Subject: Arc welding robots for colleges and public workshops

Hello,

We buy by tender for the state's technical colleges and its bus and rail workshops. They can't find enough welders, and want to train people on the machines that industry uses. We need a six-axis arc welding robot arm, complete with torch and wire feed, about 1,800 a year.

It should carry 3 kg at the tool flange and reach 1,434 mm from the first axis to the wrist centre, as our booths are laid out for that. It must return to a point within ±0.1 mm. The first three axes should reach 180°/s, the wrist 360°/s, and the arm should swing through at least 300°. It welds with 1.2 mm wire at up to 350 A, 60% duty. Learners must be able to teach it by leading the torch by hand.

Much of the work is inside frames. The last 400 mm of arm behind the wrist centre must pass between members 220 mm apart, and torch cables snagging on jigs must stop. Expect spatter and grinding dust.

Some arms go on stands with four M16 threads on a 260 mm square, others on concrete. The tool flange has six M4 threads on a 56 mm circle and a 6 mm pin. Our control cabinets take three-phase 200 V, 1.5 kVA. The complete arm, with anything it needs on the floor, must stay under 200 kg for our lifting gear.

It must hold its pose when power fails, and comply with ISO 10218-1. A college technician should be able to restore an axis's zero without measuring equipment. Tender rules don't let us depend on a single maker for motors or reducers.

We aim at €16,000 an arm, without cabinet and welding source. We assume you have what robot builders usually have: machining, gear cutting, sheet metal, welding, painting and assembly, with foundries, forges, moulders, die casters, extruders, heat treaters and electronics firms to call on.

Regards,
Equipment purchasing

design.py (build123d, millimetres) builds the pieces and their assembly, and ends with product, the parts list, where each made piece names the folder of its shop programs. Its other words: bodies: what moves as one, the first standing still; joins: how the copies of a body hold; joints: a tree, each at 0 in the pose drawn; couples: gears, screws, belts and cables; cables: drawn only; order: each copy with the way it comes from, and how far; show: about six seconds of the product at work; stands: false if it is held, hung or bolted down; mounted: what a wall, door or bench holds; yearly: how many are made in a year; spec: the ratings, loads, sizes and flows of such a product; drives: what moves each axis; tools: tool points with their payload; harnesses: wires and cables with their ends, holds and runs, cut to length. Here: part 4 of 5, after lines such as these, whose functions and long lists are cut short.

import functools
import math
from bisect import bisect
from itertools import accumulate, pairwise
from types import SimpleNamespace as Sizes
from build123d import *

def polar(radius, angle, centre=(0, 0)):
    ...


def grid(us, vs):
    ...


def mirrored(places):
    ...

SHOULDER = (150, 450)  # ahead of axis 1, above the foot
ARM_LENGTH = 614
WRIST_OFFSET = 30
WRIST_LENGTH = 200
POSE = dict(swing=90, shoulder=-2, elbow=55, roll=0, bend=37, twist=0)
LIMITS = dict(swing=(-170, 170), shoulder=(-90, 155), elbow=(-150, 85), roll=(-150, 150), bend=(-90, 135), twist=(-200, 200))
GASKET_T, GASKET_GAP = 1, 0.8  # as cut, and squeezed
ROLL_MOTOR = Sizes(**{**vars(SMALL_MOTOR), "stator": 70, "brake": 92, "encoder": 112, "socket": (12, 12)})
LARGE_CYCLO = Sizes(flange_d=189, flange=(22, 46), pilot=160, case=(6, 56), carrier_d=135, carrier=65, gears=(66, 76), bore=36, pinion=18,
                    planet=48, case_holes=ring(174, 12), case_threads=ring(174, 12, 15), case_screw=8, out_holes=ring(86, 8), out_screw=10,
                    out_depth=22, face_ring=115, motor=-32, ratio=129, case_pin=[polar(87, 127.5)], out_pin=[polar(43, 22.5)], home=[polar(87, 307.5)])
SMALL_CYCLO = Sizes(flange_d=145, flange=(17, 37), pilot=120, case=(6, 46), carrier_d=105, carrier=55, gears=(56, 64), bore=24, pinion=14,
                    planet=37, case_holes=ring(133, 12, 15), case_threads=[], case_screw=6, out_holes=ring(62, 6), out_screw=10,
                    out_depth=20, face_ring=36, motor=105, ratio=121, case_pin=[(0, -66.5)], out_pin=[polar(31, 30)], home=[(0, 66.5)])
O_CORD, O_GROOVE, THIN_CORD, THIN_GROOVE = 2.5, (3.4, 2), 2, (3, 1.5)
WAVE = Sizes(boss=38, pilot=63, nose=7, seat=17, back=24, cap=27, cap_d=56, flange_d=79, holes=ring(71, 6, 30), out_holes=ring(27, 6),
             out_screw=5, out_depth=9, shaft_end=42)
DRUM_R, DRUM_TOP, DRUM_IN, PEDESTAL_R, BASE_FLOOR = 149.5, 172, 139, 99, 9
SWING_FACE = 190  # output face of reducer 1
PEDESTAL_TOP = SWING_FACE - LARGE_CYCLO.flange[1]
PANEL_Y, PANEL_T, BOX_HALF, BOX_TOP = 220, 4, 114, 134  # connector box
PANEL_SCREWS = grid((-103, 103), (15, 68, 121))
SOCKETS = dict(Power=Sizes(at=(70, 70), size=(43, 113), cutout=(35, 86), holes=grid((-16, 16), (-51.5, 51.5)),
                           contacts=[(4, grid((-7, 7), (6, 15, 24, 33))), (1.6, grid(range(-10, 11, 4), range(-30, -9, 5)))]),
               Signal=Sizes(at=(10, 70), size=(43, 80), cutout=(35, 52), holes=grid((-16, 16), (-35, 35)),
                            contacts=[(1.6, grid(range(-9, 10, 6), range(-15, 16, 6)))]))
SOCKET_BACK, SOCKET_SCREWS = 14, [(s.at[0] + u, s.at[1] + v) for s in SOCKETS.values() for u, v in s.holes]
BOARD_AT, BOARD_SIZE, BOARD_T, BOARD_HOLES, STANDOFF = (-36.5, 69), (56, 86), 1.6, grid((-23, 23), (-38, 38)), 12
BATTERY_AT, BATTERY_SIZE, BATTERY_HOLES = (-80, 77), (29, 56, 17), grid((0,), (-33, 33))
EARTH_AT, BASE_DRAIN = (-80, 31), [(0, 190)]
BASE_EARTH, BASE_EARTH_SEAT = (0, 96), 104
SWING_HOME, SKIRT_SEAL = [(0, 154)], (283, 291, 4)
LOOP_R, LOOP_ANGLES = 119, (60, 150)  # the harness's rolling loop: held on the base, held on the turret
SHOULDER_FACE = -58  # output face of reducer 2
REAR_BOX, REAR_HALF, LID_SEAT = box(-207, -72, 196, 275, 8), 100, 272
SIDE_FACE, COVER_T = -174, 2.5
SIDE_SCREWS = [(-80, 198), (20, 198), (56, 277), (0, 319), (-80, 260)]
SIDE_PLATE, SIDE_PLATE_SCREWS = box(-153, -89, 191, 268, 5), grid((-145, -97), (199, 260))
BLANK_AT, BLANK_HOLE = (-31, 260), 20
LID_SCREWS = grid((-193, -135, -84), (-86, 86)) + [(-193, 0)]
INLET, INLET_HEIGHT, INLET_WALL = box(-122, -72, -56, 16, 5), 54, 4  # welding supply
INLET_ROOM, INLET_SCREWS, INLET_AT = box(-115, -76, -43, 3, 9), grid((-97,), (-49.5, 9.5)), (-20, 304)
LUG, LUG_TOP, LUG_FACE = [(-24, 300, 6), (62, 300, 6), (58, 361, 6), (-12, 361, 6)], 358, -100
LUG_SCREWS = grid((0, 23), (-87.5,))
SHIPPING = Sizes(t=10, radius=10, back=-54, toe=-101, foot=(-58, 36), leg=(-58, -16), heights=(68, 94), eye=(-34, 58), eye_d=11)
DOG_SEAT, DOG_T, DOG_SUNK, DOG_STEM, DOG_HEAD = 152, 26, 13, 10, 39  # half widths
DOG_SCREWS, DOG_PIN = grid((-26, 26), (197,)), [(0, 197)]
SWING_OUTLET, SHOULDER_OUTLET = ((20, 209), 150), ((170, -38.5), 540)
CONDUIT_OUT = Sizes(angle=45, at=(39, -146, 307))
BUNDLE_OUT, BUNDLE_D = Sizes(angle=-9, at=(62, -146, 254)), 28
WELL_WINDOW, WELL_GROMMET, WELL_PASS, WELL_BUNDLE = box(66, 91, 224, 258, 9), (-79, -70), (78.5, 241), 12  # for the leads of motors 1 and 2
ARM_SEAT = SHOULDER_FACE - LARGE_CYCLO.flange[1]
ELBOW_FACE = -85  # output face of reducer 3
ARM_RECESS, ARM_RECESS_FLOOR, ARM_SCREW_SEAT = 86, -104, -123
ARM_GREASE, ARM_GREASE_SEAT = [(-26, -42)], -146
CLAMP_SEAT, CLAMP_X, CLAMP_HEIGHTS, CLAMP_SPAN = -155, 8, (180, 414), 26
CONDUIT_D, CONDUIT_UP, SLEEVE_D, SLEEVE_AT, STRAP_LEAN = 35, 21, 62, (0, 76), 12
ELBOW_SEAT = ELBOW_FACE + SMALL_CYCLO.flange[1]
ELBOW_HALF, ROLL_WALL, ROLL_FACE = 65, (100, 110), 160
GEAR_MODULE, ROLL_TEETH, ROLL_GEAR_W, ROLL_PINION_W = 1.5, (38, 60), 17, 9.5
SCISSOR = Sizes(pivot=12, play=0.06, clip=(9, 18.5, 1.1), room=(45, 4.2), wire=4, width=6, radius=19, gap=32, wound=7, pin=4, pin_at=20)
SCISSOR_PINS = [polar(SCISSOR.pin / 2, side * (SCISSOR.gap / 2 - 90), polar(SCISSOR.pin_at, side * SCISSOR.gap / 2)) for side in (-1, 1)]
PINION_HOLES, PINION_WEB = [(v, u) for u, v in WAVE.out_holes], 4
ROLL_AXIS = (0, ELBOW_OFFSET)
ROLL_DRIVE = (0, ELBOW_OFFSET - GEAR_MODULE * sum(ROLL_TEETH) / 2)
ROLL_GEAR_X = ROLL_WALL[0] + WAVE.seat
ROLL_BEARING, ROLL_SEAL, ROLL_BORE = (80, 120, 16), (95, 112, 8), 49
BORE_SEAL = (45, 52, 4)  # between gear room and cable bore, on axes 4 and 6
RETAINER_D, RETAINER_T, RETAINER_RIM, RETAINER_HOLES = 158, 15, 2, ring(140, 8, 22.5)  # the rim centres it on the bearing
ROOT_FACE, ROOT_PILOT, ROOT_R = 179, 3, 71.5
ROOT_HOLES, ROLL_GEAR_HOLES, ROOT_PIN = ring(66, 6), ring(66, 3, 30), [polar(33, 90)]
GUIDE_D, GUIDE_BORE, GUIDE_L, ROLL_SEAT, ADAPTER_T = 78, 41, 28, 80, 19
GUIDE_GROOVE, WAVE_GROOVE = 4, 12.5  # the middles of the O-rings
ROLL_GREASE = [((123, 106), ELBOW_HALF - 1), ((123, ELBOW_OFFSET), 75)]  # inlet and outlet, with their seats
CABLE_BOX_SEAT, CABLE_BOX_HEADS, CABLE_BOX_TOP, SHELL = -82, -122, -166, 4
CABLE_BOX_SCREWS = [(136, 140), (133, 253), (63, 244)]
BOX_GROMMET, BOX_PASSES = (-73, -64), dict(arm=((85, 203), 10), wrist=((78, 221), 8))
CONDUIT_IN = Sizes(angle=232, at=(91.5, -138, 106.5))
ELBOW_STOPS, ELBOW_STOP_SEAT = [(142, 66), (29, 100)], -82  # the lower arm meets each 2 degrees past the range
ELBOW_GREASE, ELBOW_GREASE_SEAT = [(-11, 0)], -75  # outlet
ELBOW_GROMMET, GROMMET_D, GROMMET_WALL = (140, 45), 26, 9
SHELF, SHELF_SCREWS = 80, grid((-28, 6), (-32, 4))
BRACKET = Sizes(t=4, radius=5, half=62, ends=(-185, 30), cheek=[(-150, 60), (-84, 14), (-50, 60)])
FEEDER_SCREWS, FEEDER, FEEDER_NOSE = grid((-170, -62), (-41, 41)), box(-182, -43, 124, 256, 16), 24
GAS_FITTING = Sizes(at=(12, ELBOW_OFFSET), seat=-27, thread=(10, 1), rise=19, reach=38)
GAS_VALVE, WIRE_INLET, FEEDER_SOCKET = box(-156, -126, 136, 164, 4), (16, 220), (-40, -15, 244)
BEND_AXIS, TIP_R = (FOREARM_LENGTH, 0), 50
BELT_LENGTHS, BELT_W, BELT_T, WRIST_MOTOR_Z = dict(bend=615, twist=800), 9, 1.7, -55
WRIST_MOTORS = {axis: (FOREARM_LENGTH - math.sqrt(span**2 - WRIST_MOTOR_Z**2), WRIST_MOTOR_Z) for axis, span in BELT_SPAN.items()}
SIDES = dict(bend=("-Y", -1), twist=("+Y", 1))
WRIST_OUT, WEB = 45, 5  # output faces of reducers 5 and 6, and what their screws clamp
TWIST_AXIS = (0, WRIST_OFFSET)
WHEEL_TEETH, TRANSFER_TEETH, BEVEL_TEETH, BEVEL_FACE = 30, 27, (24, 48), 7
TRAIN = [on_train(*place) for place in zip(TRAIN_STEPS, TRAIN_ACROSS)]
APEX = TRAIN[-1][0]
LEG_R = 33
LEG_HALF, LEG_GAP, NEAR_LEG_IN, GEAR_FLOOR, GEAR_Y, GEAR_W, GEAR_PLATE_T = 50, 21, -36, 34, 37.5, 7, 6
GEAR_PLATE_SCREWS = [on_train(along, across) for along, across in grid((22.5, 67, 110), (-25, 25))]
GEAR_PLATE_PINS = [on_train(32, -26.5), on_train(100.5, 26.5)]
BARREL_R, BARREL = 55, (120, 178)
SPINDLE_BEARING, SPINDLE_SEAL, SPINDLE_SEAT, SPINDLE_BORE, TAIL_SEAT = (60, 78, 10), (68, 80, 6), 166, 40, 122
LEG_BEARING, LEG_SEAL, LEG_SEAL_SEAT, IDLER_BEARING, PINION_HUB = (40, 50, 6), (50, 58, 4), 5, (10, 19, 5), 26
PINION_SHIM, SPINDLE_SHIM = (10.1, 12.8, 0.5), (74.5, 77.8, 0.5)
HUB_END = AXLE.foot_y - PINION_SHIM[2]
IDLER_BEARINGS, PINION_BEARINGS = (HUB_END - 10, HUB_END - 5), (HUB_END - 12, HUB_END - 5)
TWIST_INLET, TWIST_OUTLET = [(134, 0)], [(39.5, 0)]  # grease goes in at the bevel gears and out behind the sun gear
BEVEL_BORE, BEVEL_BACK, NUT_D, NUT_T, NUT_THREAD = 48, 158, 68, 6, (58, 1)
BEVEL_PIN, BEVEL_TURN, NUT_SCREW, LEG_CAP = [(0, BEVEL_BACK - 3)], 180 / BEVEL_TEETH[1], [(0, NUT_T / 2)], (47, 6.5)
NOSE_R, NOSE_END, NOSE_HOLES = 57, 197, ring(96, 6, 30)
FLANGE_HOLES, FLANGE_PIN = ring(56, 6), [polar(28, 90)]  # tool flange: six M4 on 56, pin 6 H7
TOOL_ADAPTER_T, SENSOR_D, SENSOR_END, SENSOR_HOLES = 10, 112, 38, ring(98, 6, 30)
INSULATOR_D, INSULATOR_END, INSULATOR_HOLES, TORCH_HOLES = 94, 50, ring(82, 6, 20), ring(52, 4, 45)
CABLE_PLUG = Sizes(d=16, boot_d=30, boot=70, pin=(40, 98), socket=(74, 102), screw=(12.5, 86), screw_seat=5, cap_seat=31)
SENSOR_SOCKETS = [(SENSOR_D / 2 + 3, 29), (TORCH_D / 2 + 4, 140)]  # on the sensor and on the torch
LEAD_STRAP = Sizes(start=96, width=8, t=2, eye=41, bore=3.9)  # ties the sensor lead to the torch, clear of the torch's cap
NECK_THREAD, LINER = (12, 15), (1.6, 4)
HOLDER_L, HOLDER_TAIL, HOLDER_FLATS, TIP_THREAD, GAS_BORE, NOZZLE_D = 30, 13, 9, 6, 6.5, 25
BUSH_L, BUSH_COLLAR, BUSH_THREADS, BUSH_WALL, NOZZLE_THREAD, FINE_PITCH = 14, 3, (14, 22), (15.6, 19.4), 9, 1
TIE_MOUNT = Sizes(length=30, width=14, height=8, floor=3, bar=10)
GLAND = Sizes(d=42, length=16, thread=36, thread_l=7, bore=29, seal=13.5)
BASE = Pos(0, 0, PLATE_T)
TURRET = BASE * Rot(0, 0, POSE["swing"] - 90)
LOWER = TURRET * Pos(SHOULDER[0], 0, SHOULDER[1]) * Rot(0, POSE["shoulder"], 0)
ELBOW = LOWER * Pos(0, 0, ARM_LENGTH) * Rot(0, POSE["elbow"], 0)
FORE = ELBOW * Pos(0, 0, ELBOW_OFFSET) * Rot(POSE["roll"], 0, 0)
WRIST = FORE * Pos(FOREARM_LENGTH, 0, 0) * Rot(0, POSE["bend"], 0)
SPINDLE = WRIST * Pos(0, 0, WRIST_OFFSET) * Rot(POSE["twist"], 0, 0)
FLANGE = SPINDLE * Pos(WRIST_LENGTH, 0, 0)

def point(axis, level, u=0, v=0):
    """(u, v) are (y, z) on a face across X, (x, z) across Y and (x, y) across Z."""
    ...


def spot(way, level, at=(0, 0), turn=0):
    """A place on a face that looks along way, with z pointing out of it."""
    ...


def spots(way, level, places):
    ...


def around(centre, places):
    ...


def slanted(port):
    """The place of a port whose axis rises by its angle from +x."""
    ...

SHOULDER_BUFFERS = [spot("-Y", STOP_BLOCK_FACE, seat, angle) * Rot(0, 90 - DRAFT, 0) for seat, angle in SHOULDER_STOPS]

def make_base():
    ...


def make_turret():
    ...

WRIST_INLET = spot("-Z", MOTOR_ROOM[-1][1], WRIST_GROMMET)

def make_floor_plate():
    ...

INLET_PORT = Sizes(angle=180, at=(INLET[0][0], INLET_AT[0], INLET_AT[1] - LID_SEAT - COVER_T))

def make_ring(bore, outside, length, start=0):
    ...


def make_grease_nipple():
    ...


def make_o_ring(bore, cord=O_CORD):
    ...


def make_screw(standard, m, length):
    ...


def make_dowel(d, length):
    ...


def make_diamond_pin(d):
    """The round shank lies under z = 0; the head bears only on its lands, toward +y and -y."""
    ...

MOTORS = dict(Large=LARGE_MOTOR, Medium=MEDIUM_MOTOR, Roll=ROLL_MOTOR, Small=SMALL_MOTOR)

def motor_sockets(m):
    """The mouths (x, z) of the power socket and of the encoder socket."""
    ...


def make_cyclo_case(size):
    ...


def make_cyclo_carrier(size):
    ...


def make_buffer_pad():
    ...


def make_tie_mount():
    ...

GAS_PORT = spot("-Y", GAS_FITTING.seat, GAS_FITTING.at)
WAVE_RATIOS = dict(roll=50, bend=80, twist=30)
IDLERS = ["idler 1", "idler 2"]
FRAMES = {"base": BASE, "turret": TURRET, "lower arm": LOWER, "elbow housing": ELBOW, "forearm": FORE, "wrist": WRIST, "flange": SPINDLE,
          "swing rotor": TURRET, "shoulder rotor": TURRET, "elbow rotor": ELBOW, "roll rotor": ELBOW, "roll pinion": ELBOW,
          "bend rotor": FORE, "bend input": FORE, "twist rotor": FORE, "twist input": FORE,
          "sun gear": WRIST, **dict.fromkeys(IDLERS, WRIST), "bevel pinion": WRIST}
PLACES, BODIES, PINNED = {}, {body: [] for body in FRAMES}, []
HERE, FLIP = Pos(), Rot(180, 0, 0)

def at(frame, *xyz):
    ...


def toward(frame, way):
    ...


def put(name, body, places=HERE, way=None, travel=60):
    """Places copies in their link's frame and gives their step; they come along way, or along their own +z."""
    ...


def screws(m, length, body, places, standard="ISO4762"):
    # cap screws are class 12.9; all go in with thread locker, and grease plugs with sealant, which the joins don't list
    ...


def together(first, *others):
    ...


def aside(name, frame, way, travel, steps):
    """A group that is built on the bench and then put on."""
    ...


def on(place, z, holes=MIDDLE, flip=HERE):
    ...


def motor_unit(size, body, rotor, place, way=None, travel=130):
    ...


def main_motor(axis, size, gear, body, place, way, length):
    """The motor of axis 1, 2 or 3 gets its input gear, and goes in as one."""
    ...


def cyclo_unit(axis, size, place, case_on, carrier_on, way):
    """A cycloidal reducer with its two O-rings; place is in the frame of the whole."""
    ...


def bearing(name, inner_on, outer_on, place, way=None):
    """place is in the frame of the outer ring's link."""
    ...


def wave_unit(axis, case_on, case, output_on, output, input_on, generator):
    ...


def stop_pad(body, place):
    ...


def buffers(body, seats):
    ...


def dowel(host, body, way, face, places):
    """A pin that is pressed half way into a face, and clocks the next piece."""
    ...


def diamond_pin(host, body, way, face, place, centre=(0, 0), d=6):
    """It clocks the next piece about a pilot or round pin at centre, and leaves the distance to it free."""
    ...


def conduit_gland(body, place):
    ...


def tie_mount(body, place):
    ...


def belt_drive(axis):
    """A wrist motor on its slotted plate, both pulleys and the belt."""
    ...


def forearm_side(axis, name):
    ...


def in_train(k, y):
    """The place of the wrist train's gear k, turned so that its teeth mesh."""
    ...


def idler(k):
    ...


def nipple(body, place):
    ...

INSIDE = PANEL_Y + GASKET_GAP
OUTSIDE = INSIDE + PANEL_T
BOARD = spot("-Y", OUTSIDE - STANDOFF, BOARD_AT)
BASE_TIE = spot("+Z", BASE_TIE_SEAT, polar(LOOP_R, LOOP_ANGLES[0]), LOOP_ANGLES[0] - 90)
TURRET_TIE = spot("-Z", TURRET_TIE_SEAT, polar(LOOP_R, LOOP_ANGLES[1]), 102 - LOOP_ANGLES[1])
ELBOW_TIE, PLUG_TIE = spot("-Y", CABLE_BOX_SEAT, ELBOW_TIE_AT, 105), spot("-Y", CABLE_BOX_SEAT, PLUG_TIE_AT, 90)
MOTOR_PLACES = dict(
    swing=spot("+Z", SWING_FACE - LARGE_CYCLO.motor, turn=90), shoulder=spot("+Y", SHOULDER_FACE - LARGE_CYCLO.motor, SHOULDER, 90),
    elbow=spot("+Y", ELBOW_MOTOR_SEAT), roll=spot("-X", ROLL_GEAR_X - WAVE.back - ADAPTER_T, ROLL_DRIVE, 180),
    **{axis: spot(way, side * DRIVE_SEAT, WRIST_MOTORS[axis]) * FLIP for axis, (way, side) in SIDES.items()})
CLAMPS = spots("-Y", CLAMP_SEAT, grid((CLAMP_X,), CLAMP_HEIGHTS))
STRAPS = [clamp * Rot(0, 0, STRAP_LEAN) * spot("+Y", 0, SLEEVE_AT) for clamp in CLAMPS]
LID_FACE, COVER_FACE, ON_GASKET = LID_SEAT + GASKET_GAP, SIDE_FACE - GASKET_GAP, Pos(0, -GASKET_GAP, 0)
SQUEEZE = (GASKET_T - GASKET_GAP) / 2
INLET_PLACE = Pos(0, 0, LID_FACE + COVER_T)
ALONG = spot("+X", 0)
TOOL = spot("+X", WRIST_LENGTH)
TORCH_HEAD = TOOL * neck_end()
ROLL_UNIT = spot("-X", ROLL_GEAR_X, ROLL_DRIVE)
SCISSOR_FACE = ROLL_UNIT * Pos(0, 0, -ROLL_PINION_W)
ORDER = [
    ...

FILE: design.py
    put("Skirt seal", "base", spot("+Z", DRUM_TOP)),
    diamond_pin("Base-1", "base", "+Z", PEDESTAL_TOP, *mirrored(LARGE_CYCLO.case_pin)),
    *cyclo_unit("swing", "Large", BASE * Pos(0, 0, SWING_FACE), "base", "turret", "+Z"),
    screws(8, 40, "base", spots("+Z", SWING_FACE - LARGE_CYCLO.flange[0], LARGE_CYCLO.case_holes)),
    *aside("turret", TURRET, "+Z", 80, [
        put("Turret", "turret"), *tie_mount("turret", TURRET_TIE),
        put("Dowel 12x36", "turret", spots("+X", DOG_SEAT - 18, DOG_PIN)),
        diamond_pin("Turret-1", "turret", "-Z", SWING_FACE, *mirrored(LARGE_CYCLO.out_pin)),
        diamond_pin("Turret-1", "turret", "-Y", SHOULDER_FACE, *around(SHOULDER, LARGE_CYCLO.out_pin), SHOULDER)]),
    screws(10, 30, "turret", spots("+Z", SWING_FACE + 14, LARGE_CYCLO.out_holes)),
    put("Swing dog", "turret", Pos(DOG_SEAT, 0, 0), "+X"),
    screws(12, 30, "turret", spots("+X", DOG_SEAT + DOG_T - DOG_SUNK, DOG_SCREWS)),
    put("Well grommet", "turret", way="-X", travel=20),
    *main_motor("swing", "Large", "Large", "turret", MOTOR_PLACES["swing"], "+Z", 25),
    # axis 2
    *buffers("turret", SHOULDER_BUFFERS),
    screws(10, 12, "turret", spot("+Y", *SWING_OUTLET[::-1])), screws(6, 6, "turret", spot("+Z", *SHOULDER_OUTLET[::-1])),  # grease plugs
    *cyclo_unit("shoulder", "Large", LOWER * Pos(0, SHOULDER_FACE, 0), "lower arm", "turret", "-Y"),
    screws(10, 30, "turret", spots("+Y", SHOULDER_FACE + 14, around(SHOULDER, LARGE_CYCLO.out_holes))),
    *main_motor("shoulder", "Large", "Large", "turret", MOTOR_PLACES["shoulder"], "+Y", 25),
    *conduit_gland("turret", slanted(CONDUIT_OUT)),
    put("Bundle gland", "turret", slanted(BUNDLE_OUT), travel=20),
    *aside("lower arm", LOWER, "-Y", 90, [
        put("Lower arm", "lower arm"),
        diamond_pin("Lower arm-1", "lower arm", "+Y", ARM_SEAT, *LARGE_CYCLO.case_pin),
        diamond_pin("Lower arm-1", "lower arm", "+Y", ELBOW_FACE, *around((0, ARM_LENGTH), mirrored(SMALL_CYCLO.out_pin)), (0, ARM_LENGTH))]),
    screws(8, 40, "lower arm", spots("-Y", ARM_SCREW_SEAT, LARGE_CYCLO.case_threads)),
    nipple("lower arm", [*spots("-Y", ARM_GREASE_SEAT, ARM_GREASE), spot("-Y", ARM_RECESS_FLOOR, (0, ARM_LENGTH))]),
    put("Conduit clamp", "lower arm", CLAMPS),
    screws(6, 20, "lower arm", [p for clamp in CLAMPS for p in on(clamp, 8, grid((-CLAMP_SPAN, CLAMP_SPAN), (0,)))]),
    {"put": put("Bundle strap", "lower arm", STRAPS)["put"], "in_place": "tied"},
    # axis 3, and the shaft of axis 4
    *aside("elbow", ELBOW, "+Y", 120, [
        put("Elbow housing", "elbow housing"),
        diamond_pin("Elbow housing-1", "elbow housing", "-Y", ELBOW_SEAT, *mirrored(SMALL_CYCLO.case_pin)),
        *cyclo_unit("elbow", "Small", ELBOW * Pos(0, ELBOW_FACE, 0), "elbow housing", "lower arm", "-Y"),
        screws(6, 35, "elbow housing", spots("-Y", ELBOW_FACE + SMALL_CYCLO.flange[0], SMALL_CYCLO.case_holes)),
        *(step for place in spots("-Y", ELBOW_STOP_SEAT, ELBOW_STOPS) for step in stop_pad("elbow housing", place)),
        screws(6, 6, "elbow housing", spots("-X", ELBOW_GREASE_SEAT, ELBOW_GREASE)),  # grease plug
        nipple("elbow housing", spot("+Y", *ROLL_GREASE[0][::-1])),
        screws(6, 6, "elbow housing", spot("+Y", *ROLL_GREASE[1][::-1])),  # grease plug
        put("Grommet", "elbow housing", spot("+Y", ELBOW_HALF, ELBOW_GROMMET)),
        *aside("roll shaft", FORE, "+X", 90, [
            put("Roll shaft", "forearm", spot("+X", ROLL_FACE)),
            bearing("Roll", "forearm", "elbow housing", spot("-X", ROLL_FACE, ROLL_AXIS)),
            put("Roll gear", "forearm", spot("+X", ROLL_GEAR_X), "-X"),
            screws(5, 40, "forearm", spots("-X", ROLL_GEAR_X, ROLL_GEAR_HOLES)),
            put("Bore seal", "forearm", spot("+X", ROLL_GEAR_X + 1), "-X"),
            dowel("Roll shaft-1", "forearm", "+X", ROOT_FACE + ROOT_PILOT, ROOT_PIN)]),
        put("Bearing retainer", "elbow housing", spot("+X", ROLL_FACE, ROLL_AXIS)),
        screws(6, 20, "elbow housing", spots("+X", ROLL_FACE + RETAINER_T - 7, around(ROLL_AXIS, RETAINER_HOLES))),
        put("Roll seal", "elbow housing", spot("+X", ROLL_FACE + RETAINER_T - ROLL_SEAL[2], ROLL_AXIS))]),
    screws(10, 35, "lower arm", spots("-Y", ARM_RECESS_FLOOR, around((0, ARM_LENGTH), SMALL_CYCLO.out_holes))),
    *main_motor("elbow", "Medium", "Small", "elbow housing", MOTOR_PLACES["elbow"], "+Y", 20),
    # forearm and wrist
    *aside("forearm", FORE, "+X", 60, [
        put("Forearm", "forearm"),
        put("Grommet", "forearm", WRIST_INLET, travel=15),
        *aside("wrist", WRIST, "+X", 120, [
            put("Wrist body", "wrist"),
            put("Dowel 10x12", "wrist", spot("-Y", NEAR_LEG_IN + 0.5)),
            nipple("wrist", spots("-Z", WRIST_OFFSET - BARREL_R + 1, TWIST_INLET)),
            screws(6, 6, "wrist", spots("-X", 0.5 - LEG_R, TWIST_OUTLET), "ISO4026"),  # grease plug
            put("Bore seal", "wrist", spot("-X", TAIL_SEAT + BORE_SEAL[2], TWIST_AXIS), "+X", 80),
            put("Spindle shim", "wrist", spot("+X", SPINDLE_SEAT - SPINDLE_SHIM[2], TWIST_AXIS)),
            *aside("spindle", WRIST, "+X", 90, [
                put("Spindle", "flange", ALONG),
                *(bearing("Spindle", "flange", "wrist", spot("-X", SPINDLE_SEAT + k * SPINDLE_BEARING[2], TWIST_AXIS)) for k in (2, 1)),
                put("Locknut", "flange", spot("-X", SPINDLE_SEAT)),
                screws(3, 4, "flange", spot("-X", SPINDLE_SEAT) * spot("+X", NUT_THREAD[0] / 2 + 4, *NUT_SCREW), "ISO4026"),
                put("Bevel ring", "flange", spot("+X", APEX, turn=BEVEL_TURN), "-X"),
                put("Dowel 3x12", "flange", ALONG * spot("+X", SPINDLE_BORE / 2 + 0.5, *BEVEL_PIN)),
                dowel("Spindle-1", "flange", "+X", WRIST_LENGTH, FLANGE_PIN)]),
            put("Nose ring", "wrist", spot("+X", BARREL[1], TWIST_AXIS)),
            screws(4, 20, "wrist", spots("+X", NOSE_END - 7, around(TWIST_AXIS, NOSE_HOLES))),
            put("Spindle seal", "wrist", spot("+X", NOSE_END - SPINDLE_SEAL[2], TWIST_AXIS)),
            bearing("Leg", "sun gear", "wrist", spot("+Y", GEAR_FLOOR - LEG_BEARING[2])),
            put("Dowel 4x12", "wrist", spot("+Y", WRIST_OUT - 6.5, GEAR_PLATE_PINS[0])),
            diamond_pin("Wrist body-1", "wrist", "+Y", WRIST_OUT - 0.5, GEAR_PLATE_PINS[1], GEAR_PLATE_PINS[0], 4),
            *aside("gear plate", WRIST, "+Y", 50, [
                put("Gear plate", "wrist", spot("-Y", WRIST_OUT + GEAR_PLATE_T)),
                put("Leg seal", "wrist", spot("+Y", WRIST_OUT + LEG_SEAL_SEAT - LEG_SEAL[2]), "-Y"),
                *idler(1), *idler(2),
                *aside("bevel pinion", WRIST, "-Y", 40, [
                    put("Bevel pinion", "bevel pinion", spot("+Y", 0, TRAIN[3])),
                    put("Transfer gear", "bevel pinion", in_train(3, GEAR_Y)),
                    bearing("Idler", "wrist", "bevel pinion", in_train(3, PINION_BEARINGS[0]), "-Y"),
                    put("Pinion spacer", "wrist", in_train(3, PINION_BEARINGS[0] + IDLER_BEARING[2])),  # the anvil's pilot centres it
                    bearing("Idler", "wrist", "bevel pinion", in_train(3, PINION_BEARINGS[1]), "+Y"),
                    put("Pinion shim", "wrist", in_train(3, HUB_END)),
                    put("Pinion axle", "wrist", in_train(3, 0))]),
                screws(6, 12, "wrist", in_train(3, WRIST_OUT + GEAR_PLATE_T), "ISO7380")]),
            screws(4, 16, "wrist", spots("+Y", WRIST_OUT + GEAR_PLATE_T - 0.02, GEAR_PLATE_SCREWS), "ISO10642")]),
        wave_unit("bend", "forearm", spot("-Y", -WRIST_OUT, BEND_AXIS), "wrist", spot("-Y", -WRIST_OUT),
                  "bend input", spot("-Y", -WRIST_OUT, BEND_AXIS)),
        screws(4, 16, "forearm", spots("-Y", -WRIST_OUT - WAVE.back, around(BEND_AXIS, WAVE.holes))),
        screws(WAVE.out_screw, 12, "wrist", spots("+Y", WEB - WRIST_OUT, WAVE.out_holes)),
        {"put": put("Leg cap", "wrist", spot("+Y", LEG_GAP))["put"],
         "path": [[length * v for v in toward(WRIST, way)] for way, length in (("-Y", 10), ("+Z", 110))]},
        *aside("twist reducer", FORE, "+Y", 70, [
            wave_unit("twist", "forearm", spot("+Y", WRIST_OUT, BEND_AXIS), "sun gear", in_train(0, WRIST_OUT),
                      "twist input", spot("+Y", WRIST_OUT, BEND_AXIS)),
            put("Seal sleeve", "sun gear", in_train(0, WRIST_OUT), "-Y"),
            put("Sun gear", "sun gear", in_train(0, GEAR_Y), "-Y"),
            screws(WAVE.out_screw, 12, "sun gear", on(in_train(0, WRIST_OUT), -WEB, WAVE.out_holes, FLIP))]),
        screws(4, 16, "forearm", spots("+Y", WRIST_OUT + WAVE.back, around(BEND_AXIS, WAVE.holes))),
        *belt_drive("bend"), *belt_drive("twist")]),
    screws(6, 80, "forearm", spots("-X", ROLL_GEAR_X, ROOT_HOLES)),
    # drive of axis 4
    *aside("guide bush", ELBOW, "-X", 100, [
        put("Guide bush", "elbow housing", spot("+X", ROLL_WALL[0], ROLL_AXIS)),
        put("Guide O-ring", "elbow housing", spot("-X", ROLL_WALL[0] + GUIDE_GROOVE, ROLL_AXIS))]),
    # the scissor gear meshes first; the reducer is then turned on until the teeth line up, and pushed home
    *aside("roll reducer", ELBOW, "-X", 110, [
        wave_unit("roll", "elbow housing", ROLL_UNIT * Rot(0, 0, 30), "roll pinion", ROLL_UNIT * Rot(0, 0, 30), "roll rotor", ROLL_UNIT * Rot(0, 0, 180)),
        put("Roll reducer O-ring", "elbow housing", on(ROLL_UNIT, WAVE_GROOVE), "+X"),
        *aside("roll pinion", ELBOW, "+X", 60, [
            put("Roll pinion", "roll pinion", SCISSOR_FACE),
            put("Dowel 4x12", "roll pinion", on(SCISSOR_FACE, 0.2 - SCISSOR.wire, SCISSOR_PINS[:1]), "+X")]),
        screws(WAVE.out_screw, 12, "roll pinion", on(ROLL_UNIT, -PINION_WEB, PINION_HOLES, FLIP)),
        put("Scissor spring", "roll pinion", on(SCISSOR_FACE, -SCISSOR.wire / 2), "+X"),
        *aside("scissor gear", ELBOW, "+X", 30, [
            put("Scissor gear", "roll pinion", SCISSOR_FACE),
            put("Dowel 4x6", "roll pinion", on(ROLL_UNIT, -ROLL_GEAR_W, SCISSOR_PINS[1:]), "+X")]),
        put("Scissor clip", "roll pinion", on(ROLL_UNIT, -ROLL_GEAR_W - SCISSOR.clip[2] - 0.05), "-Y")]),
    put("Motor adapter", "elbow housing", on(ROLL_UNIT, WAVE.back)),
    screws(4, 35, "elbow housing", on(ROLL_UNIT * Rot(0, 0, 30), WAVE.back + ADAPTER_T, WAVE.holes)),
    put("Feeder bracket", "elbow housing", Pos(0, 0, SHELF), travel=90),
    screws(6, 16, "elbow housing", spots("+Z", SHELF + BRACKET.t, SHELF_SCREWS)),
    motor_unit("Roll", "elbow housing", "roll rotor", MOTOR_PLACES["roll"]),
    screws(4, 12, "elbow housing", on(MOTOR_PLACES["roll"], ROLL_MOTOR.flange, ROLL_MOTOR.holes)),
    *tie_mount("elbow housing", ELBOW_TIE), *tie_mount("elbow housing", PLUG_TIE),
    put("Box grommet", "elbow housing", way="-Y", travel=30),
    put("Cable box gasket", "elbow housing", spot("-Y", CABLE_BOX_SEAT + SQUEEZE)),
    # feeder, sensor and torch
    put("Wire feeder", "elbow housing"),
    put("Gas fitting", "elbow housing", GAS_PORT, travel=15),
    screws(6, 20, "elbow housing", spots("+Z", SHELF + BRACKET.t + 6, FEEDER_SCREWS)),
    put("Feeder nut", "elbow housing", spots("-Z", SHELF, FEEDER_SCREWS), travel=12),
    put("Sensor adapter", "flange", TOOL),
    screws(4, 12, "flange", on(TOOL, TOOL_ADAPTER_T - 5, FLANGE_HOLES)),
    put("Force sensor", "flange", TOOL),
    screws(4, 20, "flange", on(TOOL, SENSOR_END - 17, SENSOR_HOLES)),

    *aside("torch", SPINDLE, "+X", 60, [
        together(*(put(name, "flange", TOOL) for name in ("Torch body", "Torch core"))),
        put("Insulating disc", "flange", on(TOOL, SENSOR_END), "-X"),
        screws(5, 16, "flange", on(TOOL, SENSOR_END + 7, TORCH_HOLES, FLIP))]),
    {**screws(4, 16, "flange", on(TOOL, INSULATOR_END - 4, INSULATOR_HOLES)), "travel": 180},
    together(*(put(name, "flange", TOOL, "-X", 185) for name in ("Cable boot", "Cable pin"))),
    put("Cap screw M6x16", "flange", TOOL * spot("+X", CABLE_PLUG.screw_seat, CABLE_PLUG.screw)),
    {"put": put("Lead strap", "flange", on(TOOL, LEAD_STRAP.start))["put"], "in_place": "tied"},
    put("Torch cap", "flange", TOOL * spot("+X", CABLE_PLUG.cap_seat, CABLE_PLUG.screw)),
    together(*(put(name, "flange", TOOL) for name in ("Torch neck", "Neck insulation", "Neck jacket", "Neck nut", "Nut grip"))),
    put("Tip holder", "flange", TORCH_HEAD),
    {"put": put("Neck liner", "flange", TOOL)["put"], "in_place": "threaded"},
    put("Contact tip", "flange", on(TORCH_HEAD, HOLDER_L)),
    together(*(put(name, "flange", TORCH_HEAD) for name in ("Nozzle insulator", "Holder sleeve", "Nozzle sleeve"))),
    put("Gas nozzle", "flange", on(TORCH_HEAD, BUSH_COLLAR)),
    # panel and covers, once the harnesses are in
    put("Panel gasket", "base", spot("-Y", PANEL_Y + (GASKET_GAP + GASKET_T) / 2), "+Y"),
    *aside("panel", BASE, "+Y", 60, [
        put("Connector panel", "base", spot("-Y", OUTSIDE)),
        put("Standoff", "base", on(BOARD, -STANDOFF, BOARD_HOLES), "+Y"),
        put("Encoder board", "base", BOARD),
        screws(3, 6, "base", on(BOARD, BOARD_T, BOARD_HOLES), "ISO7380"),
        put("Battery pack", "base", spot("-Y", INSIDE, BATTERY_AT)),
        screws(3, 6, "base", spots("-Y", INSIDE - 2, around(BATTERY_AT, BATTERY_HOLES)), "ISO7380"),
        screws(4, 5, "base", spots("-Y", INSIDE - 1, [EARTH_AT]), "ISO7380"),
        *(put(f"{name} socket", "base", spot("+Y", OUTSIDE, s.at)) for name, s in SOCKETS.items()),
        screws(4, 8, "base", spots("+Y", OUTSIDE + 4, SOCKET_SCREWS))]),
    screws(5, 12, "base", spots("+Y", OUTSIDE, PANEL_SCREWS), "ISO7380"),
    put("Lid gasket", "turret", Pos(0, 0, LID_SEAT - SQUEEZE)),
    *aside("lid", TURRET, "+Z", 40, [
        put("Turret lid", "turret", Pos(0, 0, LID_FACE)),
        put("Inlet box", "turret", INLET_PLACE),
        screws(5, 12, "turret", spots("-Z", LID_FACE, INLET_SCREWS), "ISO7380"),
        put("Bundle gland", "turret", INLET_PLACE * slanted(INLET_PORT)),
        put("Inlet plug", "turret", INLET_PLACE * spot("-Y", INLET[0][1], (INLET_SCREWS[0][0] + 2, INLET_PORT.at[2])))]),
    screws(5, 12, "turret", spots("+Z", LID_FACE + COVER_T, LID_SCREWS), "ISO7380"),
    put("Side gasket", "turret", spot("-Y", SIDE_FACE + SQUEEZE)),
    put("Side cover", "turret", spot("-Y", COVER_FACE)),
    put("Side plate", "turret", spot("-Y", COVER_FACE)),
    screws(5, 12, "turret", spots("-Y", COVER_FACE - COVER_T, SIDE_SCREWS + SIDE_PLATE_SCREWS), "ISO7380"),
    put("Blanking plug", "turret", spot("-Y", COVER_FACE - COVER_T, BLANK_AT)),
    put("Shipping bracket", "turret", Pos(0, 0, LUG_TOP)),
    screws(8, 25, "turret", spots("+Z", LUG_TOP + SHIPPING.t, LUG_SCREWS)),
    *aside("cable box", ELBOW, "-Y", 60, [put("Cable box", "elbow housing", ON_GASKET), *conduit_gland("elbow housing", ON_GASKET * slanted(CONDUIT_IN))]),
    screws(5, 50, "elbow housing", spots("-Y", CABLE_BOX_HEADS - GASKET_GAP, CABLE_BOX_SCREWS)),
    *forearm_side("bend", "Near forearm cover"),
    *forearm_side("twist", "Far forearm cover"),
]

JOINS = [[a, b, "press"] for a, b in [
    *PINNED, ("Dowel 12x36-1", "Floor plate-1"), ("Dowel 12x36-2", "Turret-1"), ("Dowel 10x12-1", "Wrist body-1"),
    ("Dowel 3x12-1", "Spindle-1"), ("Dowel 4x12-1", "Wrist body-1"),
    ("Dowel 4x12-2", "Roll pinion-1"), ("Dowel 4x6-1", "Scissor gear-1"), *((f"Standoff-{k}", "Connector panel-1") for k in range(1, 5)),
    ("Roll seal-1", "Bearing retainer-1"), ("Spindle seal-1", "Nose ring-1"), ("Leg seal-1", "Gear plate-1"), ("Leg cap-1", "Wrist body-1"),
    ("Bore seal-1", "Roll gear-1"), ("Bore seal-2", "Wrist body-1"),
    ("Bevel ring-1", "Spindle-1"), ("Transfer gear-1", "Bevel pinion-1"), ("Leg bearing outer ring-1", "Wrist body-1"),
    *((f"Idler bearing outer ring-{k + 1}", ["Idler gear-1", "Idler gear-2", "Bevel pinion-1"][k // 2]) for k in range(6)),
    *((f"Idler bearing inner ring-{k + 1}", ["Idler axle-1", "Idler axle-2", "Pinion axle-1"][k // 2]) for k in range(6)),
    ("Blanking plug-1", "Side cover-1"), ("Inlet plug-1", "Inlet box-1"), ("Torch cap-1", "Torch body-1"), ("Well grommet-1", "Turret-1"),
    ("Box grommet-1", "Elbow housing-1"), *((f"Gland seal-{k}", f"Gland-{k}") for k in (1, 2))]]
JOINS += [["Skirt seal-1", "Base-1", "glue"], ["Torch core-1", "Cable pin-1", "clamp"]]
# The sleeve slides on with 0.04 of play, so that no press loads the reducer's bearing; anaerobic retaining compound holds and seals it
JOINS += [["Seal sleeve-1", "Twist flexspline-1", "glue"]]
JOINS += [[f"Bundle strap-{k}", f"Conduit clamp-{k}", "tie"] for k in (1, 2)]
JOINS += [["Lead strap-1", "Torch body-1", "tie"]]


# ================================================================ joints and drives
def hinge(name, parent, moves, way, centre=(0, 0)):
    frame = FRAMES[moves if name in LIMITS else parent]
    joint = {"name": name, "type": "hinge", "on": parent, "moves": moves, "at": at(frame, *point(way, 0, *centre)), "axis": toward(frame, way)}
    return {**joint, "range": [end - POSE[name] for end in LIMITS[name]]} if name in LIMITS else joint


JOINTS = [
    hinge("swing", "base", "turret", "+Z"), hinge("shoulder", "turret", "lower arm", "+Y"), hinge("elbow", "lower arm", "elbow housing", "+Y"),
    hinge("roll", "elbow housing", "forearm", "+X"), hinge("bend", "forearm", "wrist", "+Y"), hinge("twist", "wrist", "flange", "+X"),
    *(hinge(body, parent, body, way, centre) for body, parent, way, centre in [
        ("swing rotor", "turret", "+Z", (0, 0)), ("shoulder rotor", "lower arm", "+Y", (0, 0)), ("elbow rotor", "elbow housing", "+Y", (0, 0)),
        ("roll pinion", "elbow housing", "+X", ROLL_DRIVE), ("roll rotor", "elbow housing", "+X", ROLL_DRIVE),
        ("bend input", "forearm", "+Y", BEND_AXIS), ("bend rotor", "forearm", "+Y", WRIST_MOTORS["bend"]),
        ("twist input", "forearm", "+Y", BEND_AXIS), ("twist rotor", "forearm", "+Y", WRIST_MOTORS["twist"]),
        *((body, "wrist", "+Y", centre) for body, centre in zip(["sun gear", *IDLERS, "bevel pinion"], TRAIN))])]


def geared(follows, drive, ratio, *between, **words):
    return {"follows": follows, "drive": drive, "ratio": ratio, "between": list(between), **words}


COUPLES = [
    geared("swing rotor", "swing", LARGE_CYCLO.ratio - 1, "Large input gear-1", "Large reducer carrier-1", unit=True),
    # motor 2 stands on the turret; its rotor's turns are counted from the lower arm, which turns about the same axis
    geared("shoulder rotor", "shoulder", -LARGE_CYCLO.ratio, "Large input gear-2", "Large reducer carrier-2", unit=True),
    geared("elbow rotor", "elbow", -SMALL_CYCLO.ratio, "Small input gear-1", "Small reducer carrier-1", unit=True),
    geared("roll pinion", "roll", -ROLL_TEETH[1] / ROLL_TEETH[0], "Roll pinion-1", "Roll gear-1"),
    geared("roll rotor", "roll pinion", -WAVE_RATIOS["roll"], "Roll wave generator-1", "Roll flexspline-1", unit=True),
    geared("bend input", "bend", -WAVE_RATIOS["bend"], "Bend wave generator-1", "Bend flexspline-1", unit=True),
    {"follows": "bend rotor", "drive": "bend input", "between": ["Belt pulley-2", "Belt pulley-1"], "belt": "Bend belt-1"},
    geared("bevel pinion", "twist", -BEVEL_TEETH[1] / BEVEL_TEETH[0], "Bevel pinion-1", "Bevel ring-1"),
    geared("idler 2", "bevel pinion", -TRANSFER_TEETH / WHEEL_TEETH, "Idler gear-2", "Transfer gear-1"),
    geared("idler 1", "idler 2", -1, "Idler gear-1", "Idler gear-2"),
    geared("sun gear", "idler 1", -1, "Sun gear-1", "Idler gear-1"),
    # this input also turns 30 times as far as axis 5 bends, and the controller adds that; a couple has only one drive
    geared("twist input", "sun gear", -WAVE_RATIOS["twist"], "Twist wave generator-1", "Twist flexspline-1", unit=True),
    {"follows": "twist rotor", "drive": "twist input", "between": ["Belt pulley-4", "Belt pulley-3"], "belt": "Twist belt-1"}]

# Axis: motor size, its copy, rated and peak N m at the joint, degrees a second. The motor bounds the rated torque of axes 1, 2 and 5
# (80% efficiency, 72% on 5), the reducer that of 3 and 4, the bevel pair that of 6; peaks are set by the amplifiers' current limits.
AXES = dict(swing=("Large", 1, 510, 1200, 220), shoulder=("Large", 2, 510, 1200, 200), elbow=("Medium", 1, 167, 412, 220),
            roll=("Roll", 1, 24, 50, 410), bend=("Small", 1, 18, 43, 410), twist=("Small", 2, 7, 14, 610))
DRIVES = [{"joint": axis, "by": [f"{size} motor stator-{copy}", f"{size} motor rotor-{copy}"], "rated": rated, "peak": peak, "speed": speed,
           "brake": True, **({"with": "bend"} if axis == "twist" else {})} for axis, (size, copy, rated, peak, speed) in AXES.items()]


# ================================================================ wiring where it lies inside
def encoder_nets(axis):
    return ["+5V", "GND", "VBAT", "GND", f"{axis.upper()}_D+", f"{axis.upper()}_D-"]


BOARD_PLUGS = dict(J1=["+5V_IN", "+5V_IN", "GND", "GND", *(net for axis in AXES for net in encoder_nets(axis)[4:])],
                   J2=[net for axis in list(AXES)[:3] for net in encoder_nets(axis)],
                   J3=[net for axis in list(AXES)[3:] for net in encoder_nets(axis)], J4=["BAT1", "GND"], J5=["BAT2", "GND"])
# Motor size: power plug, encoder plug, phase wire, brake wire, amps. Plugs that stand in the open are sealed ones.
MOTOR_LEADS = dict(Large=("M17 6", "M12 8", "AWG16", "AWG24", 8.5), Medium=("M12 power 6", "M12 8", "AWG20", "AWG22", 3.5),
                   Roll=("M12 power 6", "M12 8", "AWG22", "AWG22", 1.4), Small=("Mini-Fit 2x3", "Micro-Fit 2x3", "AWG24", "AWG24", 1))
ENCODER_COLOURS = ("red", "black", "orange", "grey", "blue", "violet")
TOOL_CORES = [("TOOL_24V", "brown", 0.1), ("TOOL_0V", "blue", 0.1), ("FORCE_D+", "green", 0), ("FORCE_D-", "yellow", 0),
              ("SHOCK_OUT", "white", 0.02), ("SHOCK_IN", "grey", 0.02)]
WELD_AMPS = 270  # without end; it heats as 350 A for 60% of the time
CONDUIT = f"sleeve {CONDUIT_D - 1}"
SUPPLY_SLEEVE, SPATTER_SLEEVE = f"sleeve {BUNDLE_D - 1}", f"sleeve {SLEEVE_D - 1}"  # sewn leather


def end(copy, by, frame, xyz, out, **words):
    ways = {word: toward(frame, words[word]) for word in ("row", "exit") if word in words}
    return {"on": copy, "by": by, "at": at(frame, *xyz), "out": toward(frame, out), **words, **ways}


def hold(frame, xyz, along, **by):
    return {**by, "at": at(frame, *xyz), "along": toward(frame, along)}


def led(frame, *points):
    return [at(frame, *xyz) for xyz in points]


def covered(cover, *via):
    return {"via": list(via), "cover": cover}


def motor_ends(axis, frame, exits=("", ""), after="Box grommet-1"):
    size, copy = AXES[axis][:2]
    plugs = zip(("power", "encoder"), ("stator", "encoder"), MOTOR_LEADS[size], motor_sockets(MOTORS[size]), exits)
    return {f"{axis} {name}": end(f"{size} motor {part}-{copy}", plug, frame * MOTOR_PLACES[axis], (x, 0, z), "+X", after=after,
                                  keyed="axis label and lead length", row="+Z" if "Y" in way else "+Y", **({"exit": way} if way else {}))
            for name, part, plug, (x, z), way in plugs}


def panel_end(name, places):
    """The back of a panel socket; its contacts are crimped"""
    frame, middle = BASE * spot("+Y", INSIDE - SOCKET_BACK, SOCKETS[name].at), [sum(side) / len(places) for side in zip(*places)]
    return end(f"{name} socket-1", "spring", frame, middle, "-Z", keyed="housing size",
               pins={str(pin): at(frame, *place) for pin, place in enumerate(places, 1)})


def wrist_plugs(out, mates=None):
    """The two plug pairs at which the wrist harness parts from the arm's; one tie holds both in the cable box."""
    pairs = [("wrist power", "Tie mount-4", "Mini-Fit 2x6", 0, TIE_MOUNT.height + 5), ("wrist encoders", "Elbow housing-1", "Micro-Fit 2x6", 17, 4)]
    return {name: end(copy, plug, ELBOW * PLUG_TIE, (TIE_MOUNT.bar, y, z), out, row="+Y", after="Box grommet-1",
                      **({"mates": f"{mates}.{name}"} if mates else {}))
            for name, copy, plug, y, z in pairs}


def motor_wires(axis, start, finish):
    """start and finish are an end, and the place of this axis's six pins in it."""
    wire, brake, amps = MOTOR_LEADS[AXES[axis][0]][2:]
    cores = [(f"{axis.upper()}_U", wire, "red", amps), (f"{axis.upper()}_V", wire, "white", amps), (f"{axis.upper()}_W", wire, "black", amps),
             ("PE", wire, "green-yellow", 0), (f"{axis.upper()}_BRAKE", brake, "yellow", 0.4), ("BRAKE_0V", brake, "blue", 0.4)]
    return [[net, *(f"{name}.{6 * k + pin}" for name, k in (start, finish)), f"{size} PTFE flex 600 V {colour}", load]
            for pin, (net, size, colour, load) in enumerate(cores, 1)]


def encoder_cores(axis):
    return [(net, colour, 0.1 * (k < 2)) for k, (net, colour) in enumerate(zip(encoder_nets(axis), ENCODER_COLOURS))]


def screened_pairs(cores, start, finish, first=1):
    # the screen's drain wire is crimped in with the supply's return
    return {"kind": f"{len(cores) // 2}x2x0.14 screened robot cable", "d": {2: 2.9, 4: 3.8, 6: 4.2}[len(cores)], "from": start[0], "to": finish[0],
            "cores": [[net, str(6 * start[1] + pin), str(6 * finish[1] + pin), colour, amps] for pin, (net, colour, amps) in enumerate(cores, first)]}


def arm_end(axis, plug, wrist_plug):
    return (wrist_plug, list(SIDES).index(axis)) if axis in SIDES else (f"{axis} {plug}", 0)


def in_box_grommet(bundle):
    return hold(ELBOW, point("Y", sum(BOX_GROMMET) / 2, *BOX_PASSES[bundle][0]), "+Y", by="Box grommet-1")


def on_mount(copy, frame, radius):
    return hold(frame, (TIE_MOUNT.bar, 0, TIE_MOUNT.height + radius), "+X", tie=f"Tie mount-{copy}")


def in_gland(copy, frame, port):
    return hold(frame * slanted(port), (0, 0, GLAND.length - 4), "+Z", by=copy)


def in_seal(copy, frame, port):
    return hold(frame * slanted(port), (0, 0, -2), "+Z", by=f"Gland seal-{copy}")


ROLLING_LOOP = [(*polar(LOOP_R, angle), z) for angle, z in [(35, 28), (10, 24), (-14, 32), (-28, 62), (-32, 96), (-28, 130), (-14, 158),
                                                           *((angle, 163) for angle in range(5, 130, 20))]]
(_, LARGE_PINS), (_, SMALL_PINS) = SOCKETS["Power"].contacts
SIGNAL_PINS = sorted(SOCKETS["Signal"].contacts[0][1], key=lambda place: place[1])
ARM_HARNESS = {
    "name": "Arm", "after": "Skirt seal-1",  # its loop is formed in the open base, and tied under the turret while that hangs above
    "ends": {"power": panel_end("Power", [*LARGE_PINS[:4], *SMALL_PINS[:2], *LARGE_PINS[4:], *SMALL_PINS[2:]]),
             "signal": panel_end("Signal", SIGNAL_PINS[-len(TOOL_CORES):]),
             "earth": end("Button screw M4x5-1", "ring M4", BASE, (EARTH_AT[0], INSIDE, EARTH_AT[1]), (1, -0.6, 0), row="-Y"),
             "base earth": end("Button screw M4x8-1", "ring M4", BASE, point("Y", BASE_EARTH_SEAT, *BASE_EARTH), (-0.5, 0.3, -1), row="+Y"),
             **{ref: {"board": "Encoder board-1", "ref": ref, "keyed": "labels"} for ref in ("J2", "J3")},
             **motor_ends("swing", TURRET, ("-Y", "-Y"), "Gland-1"), **motor_ends("shoulder", TURRET, ("+Y", "-Z"), "Gland-1"),
             **motor_ends("elbow", ELBOW), **motor_ends("roll", ELBOW, ("-Z", "+Y")), **wrist_plugs("-X"),
             "tool": end("Wire feeder-1", "M12 8", ELBOW, FEEDER_SOCKET, "+X", row="+Y", keyed="pins where the encoders have sockets")},
    "holds": {"base tie": on_mount(1, BASE * BASE_TIE, 9), "turret tie": on_mount(2, TURRET * TURRET_TIE, 9),
              "panel fork": hold(BASE, (20, 132, 40), (1, -0.3, 0)), "well fork": hold(TURRET, (10, 82, 246), "+X"),
              "well grommet": hold(TURRET, (sum(WELL_GROMMET) / 2, *WELL_PASS), "+X", by="Well grommet-1"),
              "turret gland": in_gland("Gland-1", TURRET, CONDUIT_OUT), "elbow gland": in_gland("Gland-2", ELBOW * ON_GASKET, CONDUIT_IN),
              "turret seal": in_seal(1, TURRET, CONDUIT_OUT), "elbow seal": in_seal(2, ELBOW * ON_GASKET, CONDUIT_IN),
              **{f"clamp {k}": hold(LOWER * clamp, (0, 0, CONDUIT_UP), "+Y", by=f"Conduit clamp-{k}") for k, clamp in enumerate(CLAMPS, 1)},
              "elbow tie": on_mount(3, ELBOW * ELBOW_TIE, 7), "box grommet": in_box_grommet("arm"),
              "grommet": hold(ELBOW, (ELBOW_GROMMET[0], ELBOW_HALF - 4, ELBOW_GROMMET[1]), "+Y", by="Grommet-1")},
    "runs": [["power", 160, "panel fork"], ["signal", 165, "panel fork"], ["earth", 180, "panel fork"],  # the panel folds out
             ["J2", 155, "panel fork"], ["J3", 160, "panel fork"], ["base earth", 95, "panel fork"], ["panel fork", 60, "base tie"],
             covered("braid", "base tie", 720, *led(BASE, *ROLLING_LOOP), "turret tie"),
             covered("braid", "turret tie", 205, *led(TURRET, (-122, 25, 180), (-128, 25, 225), (-115, 70, 241)), "well grommet", 86, "well fork"),
             covered("sleeve", "well fork", 140, *led(TURRET, (62, 82, 275)), "swing power"),
             covered("sleeve", "well fork", 205, *led(TURRET, (66, 80, 290), (60, 82, 345)), "swing encoder"),
             covered("sleeve", "well fork", 205, *led(TURRET, (80, 66, 280), (88, 60, 335)), "shoulder power"),
             covered("sleeve", "well fork", 225, *led(TURRET, (90, 72, 280), (135, 70, 335)), "shoulder encoder"),
             covered("braid", "turret tie", 396, *led(TURRET, (-122, 5, 178), (-122, -45, 222), (-100, -110, 232), (-40, -142, 240), (10, -146, 278)),
                     "turret seal", 14, "turret gland"),
             covered(CONDUIT, "turret gland", 400, *led(TURRET, (88, -165, 342), (135, -178, 377), (161, -182, 440), (159, -178, 525)),
                     "clamp 1", 235, "clamp 2", 385, *led(TURRET, (120, -176, 953), (112, -178, 1015), (134, -180, 1051), (176, -170, 1068)),
                     "elbow gland"),
             ["elbow gland", 14, "elbow seal", 80, "elbow tie", 65, "box grommet"], ["elbow tie", 58, "wrist power"], ["elbow tie", 60, "wrist encoders"],
             covered("sleeve", "box grommet", 125, *led(ELBOW, (72, -42, 175), (58, -44, 140)), "roll power"),
             ["box grommet", 160, *led(ELBOW, (55, -40, 180), (5, -45, 170)), "roll encoder"],
             ["box grommet", 135, *led(ELBOW, (76, -32, 222), (45, -17, 242)), "tool"],
             covered("sleeve", "box grommet", 285, *led(ELBOW, (86, -40, 172), (88, -47, 100), (100, -30, 55), (138, 20, 45)), "grommet"),
             covered("sleeve", "grommet", 90, "elbow power"), ["grommet", 140, "elbow encoder"]],
    "wires": [*(wire for k, axis in enumerate(AXES) for wire in motor_wires(axis, ("power", k), arm_end(axis, "power", "wrist power"))),
              ["PE", "power.37", "earth.1", "2.5 mm2 green-yellow"], ["PE", "power.38", "base earth.1", "2.5 mm2 green-yellow"]],
    "cables": [*(screened_pairs(encoder_cores(axis), (f"J{2 + k // 3}", k % 3), arm_end(axis, "encoder", "wrist encoders")) for k, axis in enumerate(AXES)),
               screened_pairs(TOOL_CORES, ("signal", 0), ("tool", 0))]}

# Fine single wires and two thin pairs lie loose in a braid, which keeps them off the torch cable. 330 mm of them lie along axis 4,
# and so twist by 450 degrees a metre; the pairs are made for 690
WRIST_HARNESS = {
    "name": "Wrist", "after": "Box grommet-1",
    "ends": {**wrist_plugs("+X", "Arm"), **motor_ends("bend", FORE), **motor_ends("twist", FORE)},
    "holds": {"box grommet": in_box_grommet("wrist"), "grommet": hold(FORE * WRIST_INLET, (0, 0, -4), "+Z", by="Grommet-2"),
              "fork": hold(FORE, (WRIST_MOTORS["bend"][0], 46, WRIST_MOTOR_Z), "-X")},
    "runs": [["wrist power", 92, *led(ELBOW, (98, -112, 240)), "box grommet"], ["wrist encoders", 95, *led(ELBOW, (98, -100, 248)), "box grommet"],
             covered("braid", "box grommet", 428, *led(FORE, (80, -36, 13), (110, -15, 3), (200, -16, 0), (320, -22, 0), (410, -22, 2)), "grommet"),
             ["grommet", 42, "bend power"], ["grommet", 75, "bend encoder"], ["grommet", 125, *led(FORE, (444, 20, -60)), "fork"],
             ["fork", 70, "twist power"], ["fork", 110, *led(FORE, (352, 10, -55)), "twist encoder"]],
    "wires": [*(wire for k, axis in enumerate(SIDES) for wire in motor_wires(axis, ("wrist power", k), (f"{axis} power", 0))),
              *([net, f"wrist encoders.{6 * k + pin}", f"{axis} encoder.{pin}", f"AWG26 PTFE flex {colour}", amps]
                for k, axis in enumerate(SIDES) for pin, (net, colour, amps) in enumerate(encoder_cores(axis)[:4], 1))],
    "cables": [screened_pairs(encoder_cores(axis)[4:], ("wrist encoders", k), (f"{axis} encoder", 0), 5) for k, axis in enumerate(SIDES)]}

SIGNAL_LEAD = {
    "name": "Signal lead", "after": "Signal socket-1",
    "ends": {"socket": panel_end("Signal", SIGNAL_PINS[:len(BOARD_PLUGS["J1"])]), "J1": {"board": "Encoder board-1", "ref": "J1"}},
    "runs": [covered("twisted", "socket", 60, "J1")],
    "wires": [[net, f"socket.{pin}", f"J1.{pin}", "AWG24 " + {"N": "red", "D": "black", "+": "blue", "-": "violet"}[net[-1]], 0.3 * (pin < 5)]
              for pin, net in enumerate(BOARD_PLUGS["J1"], 1)]}

BATTERY_LEAD = {
    "name": "Battery lead", "after": "Signal socket-1",
    "ends": {"pack": end("Battery pack-1", "lead", BASE, (BATTERY_AT[0], INSIDE - BATTERY_SIZE[2], BATTERY_AT[1] + 18), "-Y", row="+X"),
             "J4": {"board": "Encoder board-1", "ref": "J4"}},
    "runs": [covered("twisted", "pack", 50, "J4")],
    "wires": [["BAT1", "pack.1", "J4.1", "AWG24 red", 0.01], ["GND", "pack.2", "J4.2", "AWG24 black", 0.01]]}

FEEDER_BACK = FEEDER[0][0]
FEEDER_CORES = [("FEED+", "red", 4), ("FEED-", "black", 4), ("GAS_VALVE", "yellow", 0.3), ("0V", "blue", 0.3)]
WELDING_SUPPLY = {
    "name": "Welding supply", "after": "@lid",
    "ends": {"source": {"by": "open", "body": "turret", "at": at(TURRET, INLET[0][0] - 250, INLET_AT[0], INLET_AT[1] + 14), "out": toward(TURRET, (1, 0, -0.07))},
             "current": end("Wire feeder-1", "screw", ELBOW, (FEEDER_BACK, 8, 162), "-X", row="+Y"),
             "gas": end("Wire feeder-1", "fitting", ELBOW, (FEEDER_BACK, -4, 180), "-X"),
             "control": end("Wire feeder-1", "Deutsch 4", ELBOW, (FEEDER_BACK, 14, 184), "-X", row="+Y")},
    "holds": {"inlet gland": in_gland("Bundle gland-2", TURRET * INLET_PLACE, INLET_PORT), "outlet gland": in_gland("Bundle gland-1", TURRET, BUNDLE_OUT),
              "strap 1": hold(LOWER, STRAPS[0].position, (-0.05, 0, 1), by="Bundle strap-1"),
              "strap 2": hold(LOWER, STRAPS[1].position, (-0.38, 0, 1), by="Bundle strap-2"),
              "sleeve start": hold(TURRET, (148, -183, 292), (0.5, -1, 0.1)),  # set back to clear the lower clamp at full reach
              "sleeve end": hold(ELBOW, (FEEDER_BACK - 78, -6, 205), (1, 0.9, -0.9))},
    "runs": [covered(SUPPLY_SLEEVE, "source", 239, "inlet gland"),
             covered(SUPPLY_SLEEVE, "inlet gland", 350, *led(TURRET, (-96, -20, 285), (-98, -45, 245), (-92, -100, 250), (-30, -105, 222), (20, -140, 250)),
                     "outlet gland"),
             ["outlet gland", 106, *led(TURRET, (118, -160, 258)), "sleeve start"],
             covered(SPATTER_SLEEVE, "sleeve start", 520, *led(TURRET, (205, -300, 335), (218, -325, 415), (190, -260, 520)), "strap 1", 240, "strap 2",
                     860, *led(TURRET, (90, -234, 951), (35, -232, 1040), (-10, -225, 1150), (-25, -205, 1280), (5, -165, 1390), (80, -95, 1450)),
                     "sleeve end"),
             ["sleeve end", 95, "current"], ["sleeve end", 89, "gas"], ["sleeve end", 62, "control"]],
    "wires": [["WELD+", "source.1", "current.1", "95 mm2 flex silicone black", WELD_AMPS]],
    "cables": [{"kind": "silicone hose 6x4", "d": 6, "from": "source", "to": "gas"},
               {"kind": "4x0.75 screened robot cable", "d": 7, "from": "source", "to": "control",
                "cores": [[net, str(pin + 1), str(pin), colour, amps] for pin, (net, colour, amps) in enumerate(FEEDER_CORES, 1)]}]}

GAS_HOSE = {
    "name": "Gas hose", "after": "Gas fitting-1",
    "ends": {"valve": end("Wire feeder-1", "fitting", ELBOW, (GAS_VALVE[1][0], -44, GAS_VALVE[2][1] - 10), "+X"),
             "socket": end("Gas fitting-1", "fitting", ELBOW * GAS_PORT, (-GAS_FITTING.reach, 0, GAS_FITTING.rise), "-X")},
    "runs": [covered("red sleeve", "valve", 116, "socket")],
    "cables": [{"kind": "PU hose 10x7", "d": 10, "from": "valve", "to": "socket"}]}

TORCH_CABLE = {
    "name": "Torch cable", "after": "Cable boot-1",
    "ends": {"feeder": end("Wire feeder-1", "screw", ELBOW, (FEEDER_NOSE, *ROLL_AXIS), "+X", row="+Y", pitch=2),
             "torch": end("Cable boot-1", "mould", FLANGE, (0, 0, 0), "-X", row="+Y", pitch=2)},
    "runs": [covered("sleeve", "feeder", 830, *led(FORE, (200, 6, 2), (330, 20, 8), (500, 0, 0)), *led(WRIST, (20, -4, 25), (120, 0, 30)), "torch")],
    "wires": [["WELD+", f"feeder.{pin}", f"torch.{pin}", "16 mm2 flex silicone black", WELD_AMPS / 4] for pin in (1, 2, 3, 4)],
    "cables": [{"kind": "PTFE gas hose 6x4", "d": 6, "from": "feeder", "to": "torch"},
               {"kind": "wire liner hose", "d": LINER[1], "from": "feeder", "to": "torch"}, screened_pairs(TOOL_CORES, ("feeder", 0), ("torch", 0), 5)]}

SENSOR_LEAD = {
    "name": "Sensor lead", "after": "Torch cap-1",
    "ends": {name: end(copy, "M8 4", SPINDLE * TOOL, (x, 0, z), "+X", row="+Y", exit=way, keyed="pins at one end, sockets at the other")
             for name, copy, (x, z), way in zip(("sensor", "torch"), ("Force sensor-1", "Torch body-1"), SENSOR_SOCKETS, ("+Z", "-Z"))},
    "holds": {"strap": hold(SPINDLE * TOOL, (LEAD_STRAP.eye, 0, LEAD_STRAP.start + LEAD_STRAP.width / 2), "+Z", by="Lead strap-1")},
    "runs": [["sensor", 85, "strap", 45, "torch"]],
    "cables": [screened_pairs(TOOL_CORES[:4], ("sensor", 0), ("torch", 0))]}

HARNESSES = [ARM_HARNESS, WRIST_HARNESS, SIGNAL_LEAD, BATTERY_LEAD, WELDING_SUPPLY, GAS_HOSE, TORCH_CABLE, SENSOR_LEAD]

# Supplies; the controller with its stop button and the welding source stand in cabinets of their own:
#   200 V three-phase from six servo amplifiers, 20 A peak on axes 1 and 2 (40 A pins), 8 A on 3, 3 A on 4 to 6: Power socket-1, Arm, Wrist, the motors
#   24 V, 0.4 A from each of six brake outputs: Power socket-1, Arm, Wrist, the brakes; the stop button drops amplifiers and brakes
#   5 V, 0.6 A and six data pairs: Signal socket-1, Signal lead, fuse on the encoder board, Arm, Wrist, the encoders
#   3.6 V, under 1 mA from the battery pack: Battery lead, diodes and fuse on the encoder board, Arm, Wrist, the encoders
#   24 V, 0.12 A from the controller: Signal socket-1, Arm, the feeder's torch socket, Torch cable, shock switch, Sensor lead, force sensor;
#     the force data and the shock loop, which stops the arm when it opens, go back on pairs of their own
#   welding current to 350 A at 36 V, and gas: Welding supply, wire feeder, Torch cable, contact tip and nozzle; back by the work's clamp
#   24 V, 5 A from the welding source: Welding supply, feeder motor and gas valve
WIRE_GUIDE = [("elbow housing", ELBOW, (FEEDER_BACK - 22, *WIRE_INLET), "-X"), ("lower arm", TURRET, (-66, 100, 1286), (-0.6, 0, -1)),
              ("lower arm", TURRET, (-150, 100, 992), "-Z"), ("turret", TURRET, (-48, 160, 517), (0.4, 0.15, -1)),
              ("turret", TURRET, (177, 200, 204), (1, 0.15, -0.8)), ("turret", TURRET, (334, 220, 109), (1, 0.1, -0.45))]
CABLES = [{"d": 11, "finish": "#3f7f8c plastic",  # leads the welding wire from its drum to the feeder
           "through": [[body, at(frame, *xyz), toward(frame, way)] for body, frame, xyz, way in WIRE_GUIDE]}]


if __name__ == "__main__":
    assembly = Compound(children=[
        PLACES["Floor plate"][0] * make_floor_plate(),  # Floor plate-1
        *[place * make_dowel(12, 36) for place in PLACES["Dowel 12x36"]],  # Dowel 12x36
        PLACES["Diamond pin 12"][0] * make_diamond_pin(12),  # Diamond pin 12-1
        PLACES["Base"][0] * make_base(),  # Base-1
        *[place * make_ring(17, 30, 3) for place in PLACES["Foot washer"]],  # Foot washer
        *[place * make_screw("ISO4762", 16, 35) for place in PLACES["Cap screw M16x35"]],  # Cap screw M16x35
        *[place * make_grease_nipple() for place in PLACES["Grease nipple"]],  # Grease nipple
        PLACES["Button screw M4x8"][0] * make_screw("ISO7380", 4, 8),  # Button screw M4x8-1
        *[place * make_buffer_pad() for place in PLACES["Buffer pad"]],  # Buffer pad
        *[place * make_screw("ISO7380", 5, 16) for place in PLACES["Button screw M5x16"]],  # Button screw M5x16
        *[place * make_tie_mount() for place in PLACES["Tie mount"]],  # Tie mount
        *[place * make_screw("ISO7380", 5, 10) for place in PLACES["Button screw M5x10"]],  # Button screw M5x10
        PLACES["Skirt seal"][0] * make_ring(*SKIRT_SEAL),  # Skirt seal-1
        *[place * make_diamond_pin(6) for place in PLACES["Diamond pin 6"]],  # Diamond pin 6
        *[place * make_dowel(6, 12) for place in PLACES["Dowel 6x12"]],  # Dowel 6x12
        *[place * make_cyclo_case("Large") for place in PLACES["Large reducer case"]],  # Large reducer case
        *[place * make_cyclo_carrier("Large") for place in PLACES["Large reducer carrier"]],  # Large reducer carrier
        *[place * make_o_ring(LARGE_CYCLO.pilot - 2 * O_GROOVE[1]) for place in PLACES["Large case O-ring"]],  # Large case O-ring
        *[place * make_o_ring(LARGE_CYCLO.face_ring) for place in PLACES["Large face O-ring"]],  # Large face O-ring
        *[place * make_screw("ISO4762", 8, 40) for place in PLACES["Cap screw M8x40"]],  # Cap screw M8x40
        PLACES["Turret"][0] * make_turret(),  # Turret-1
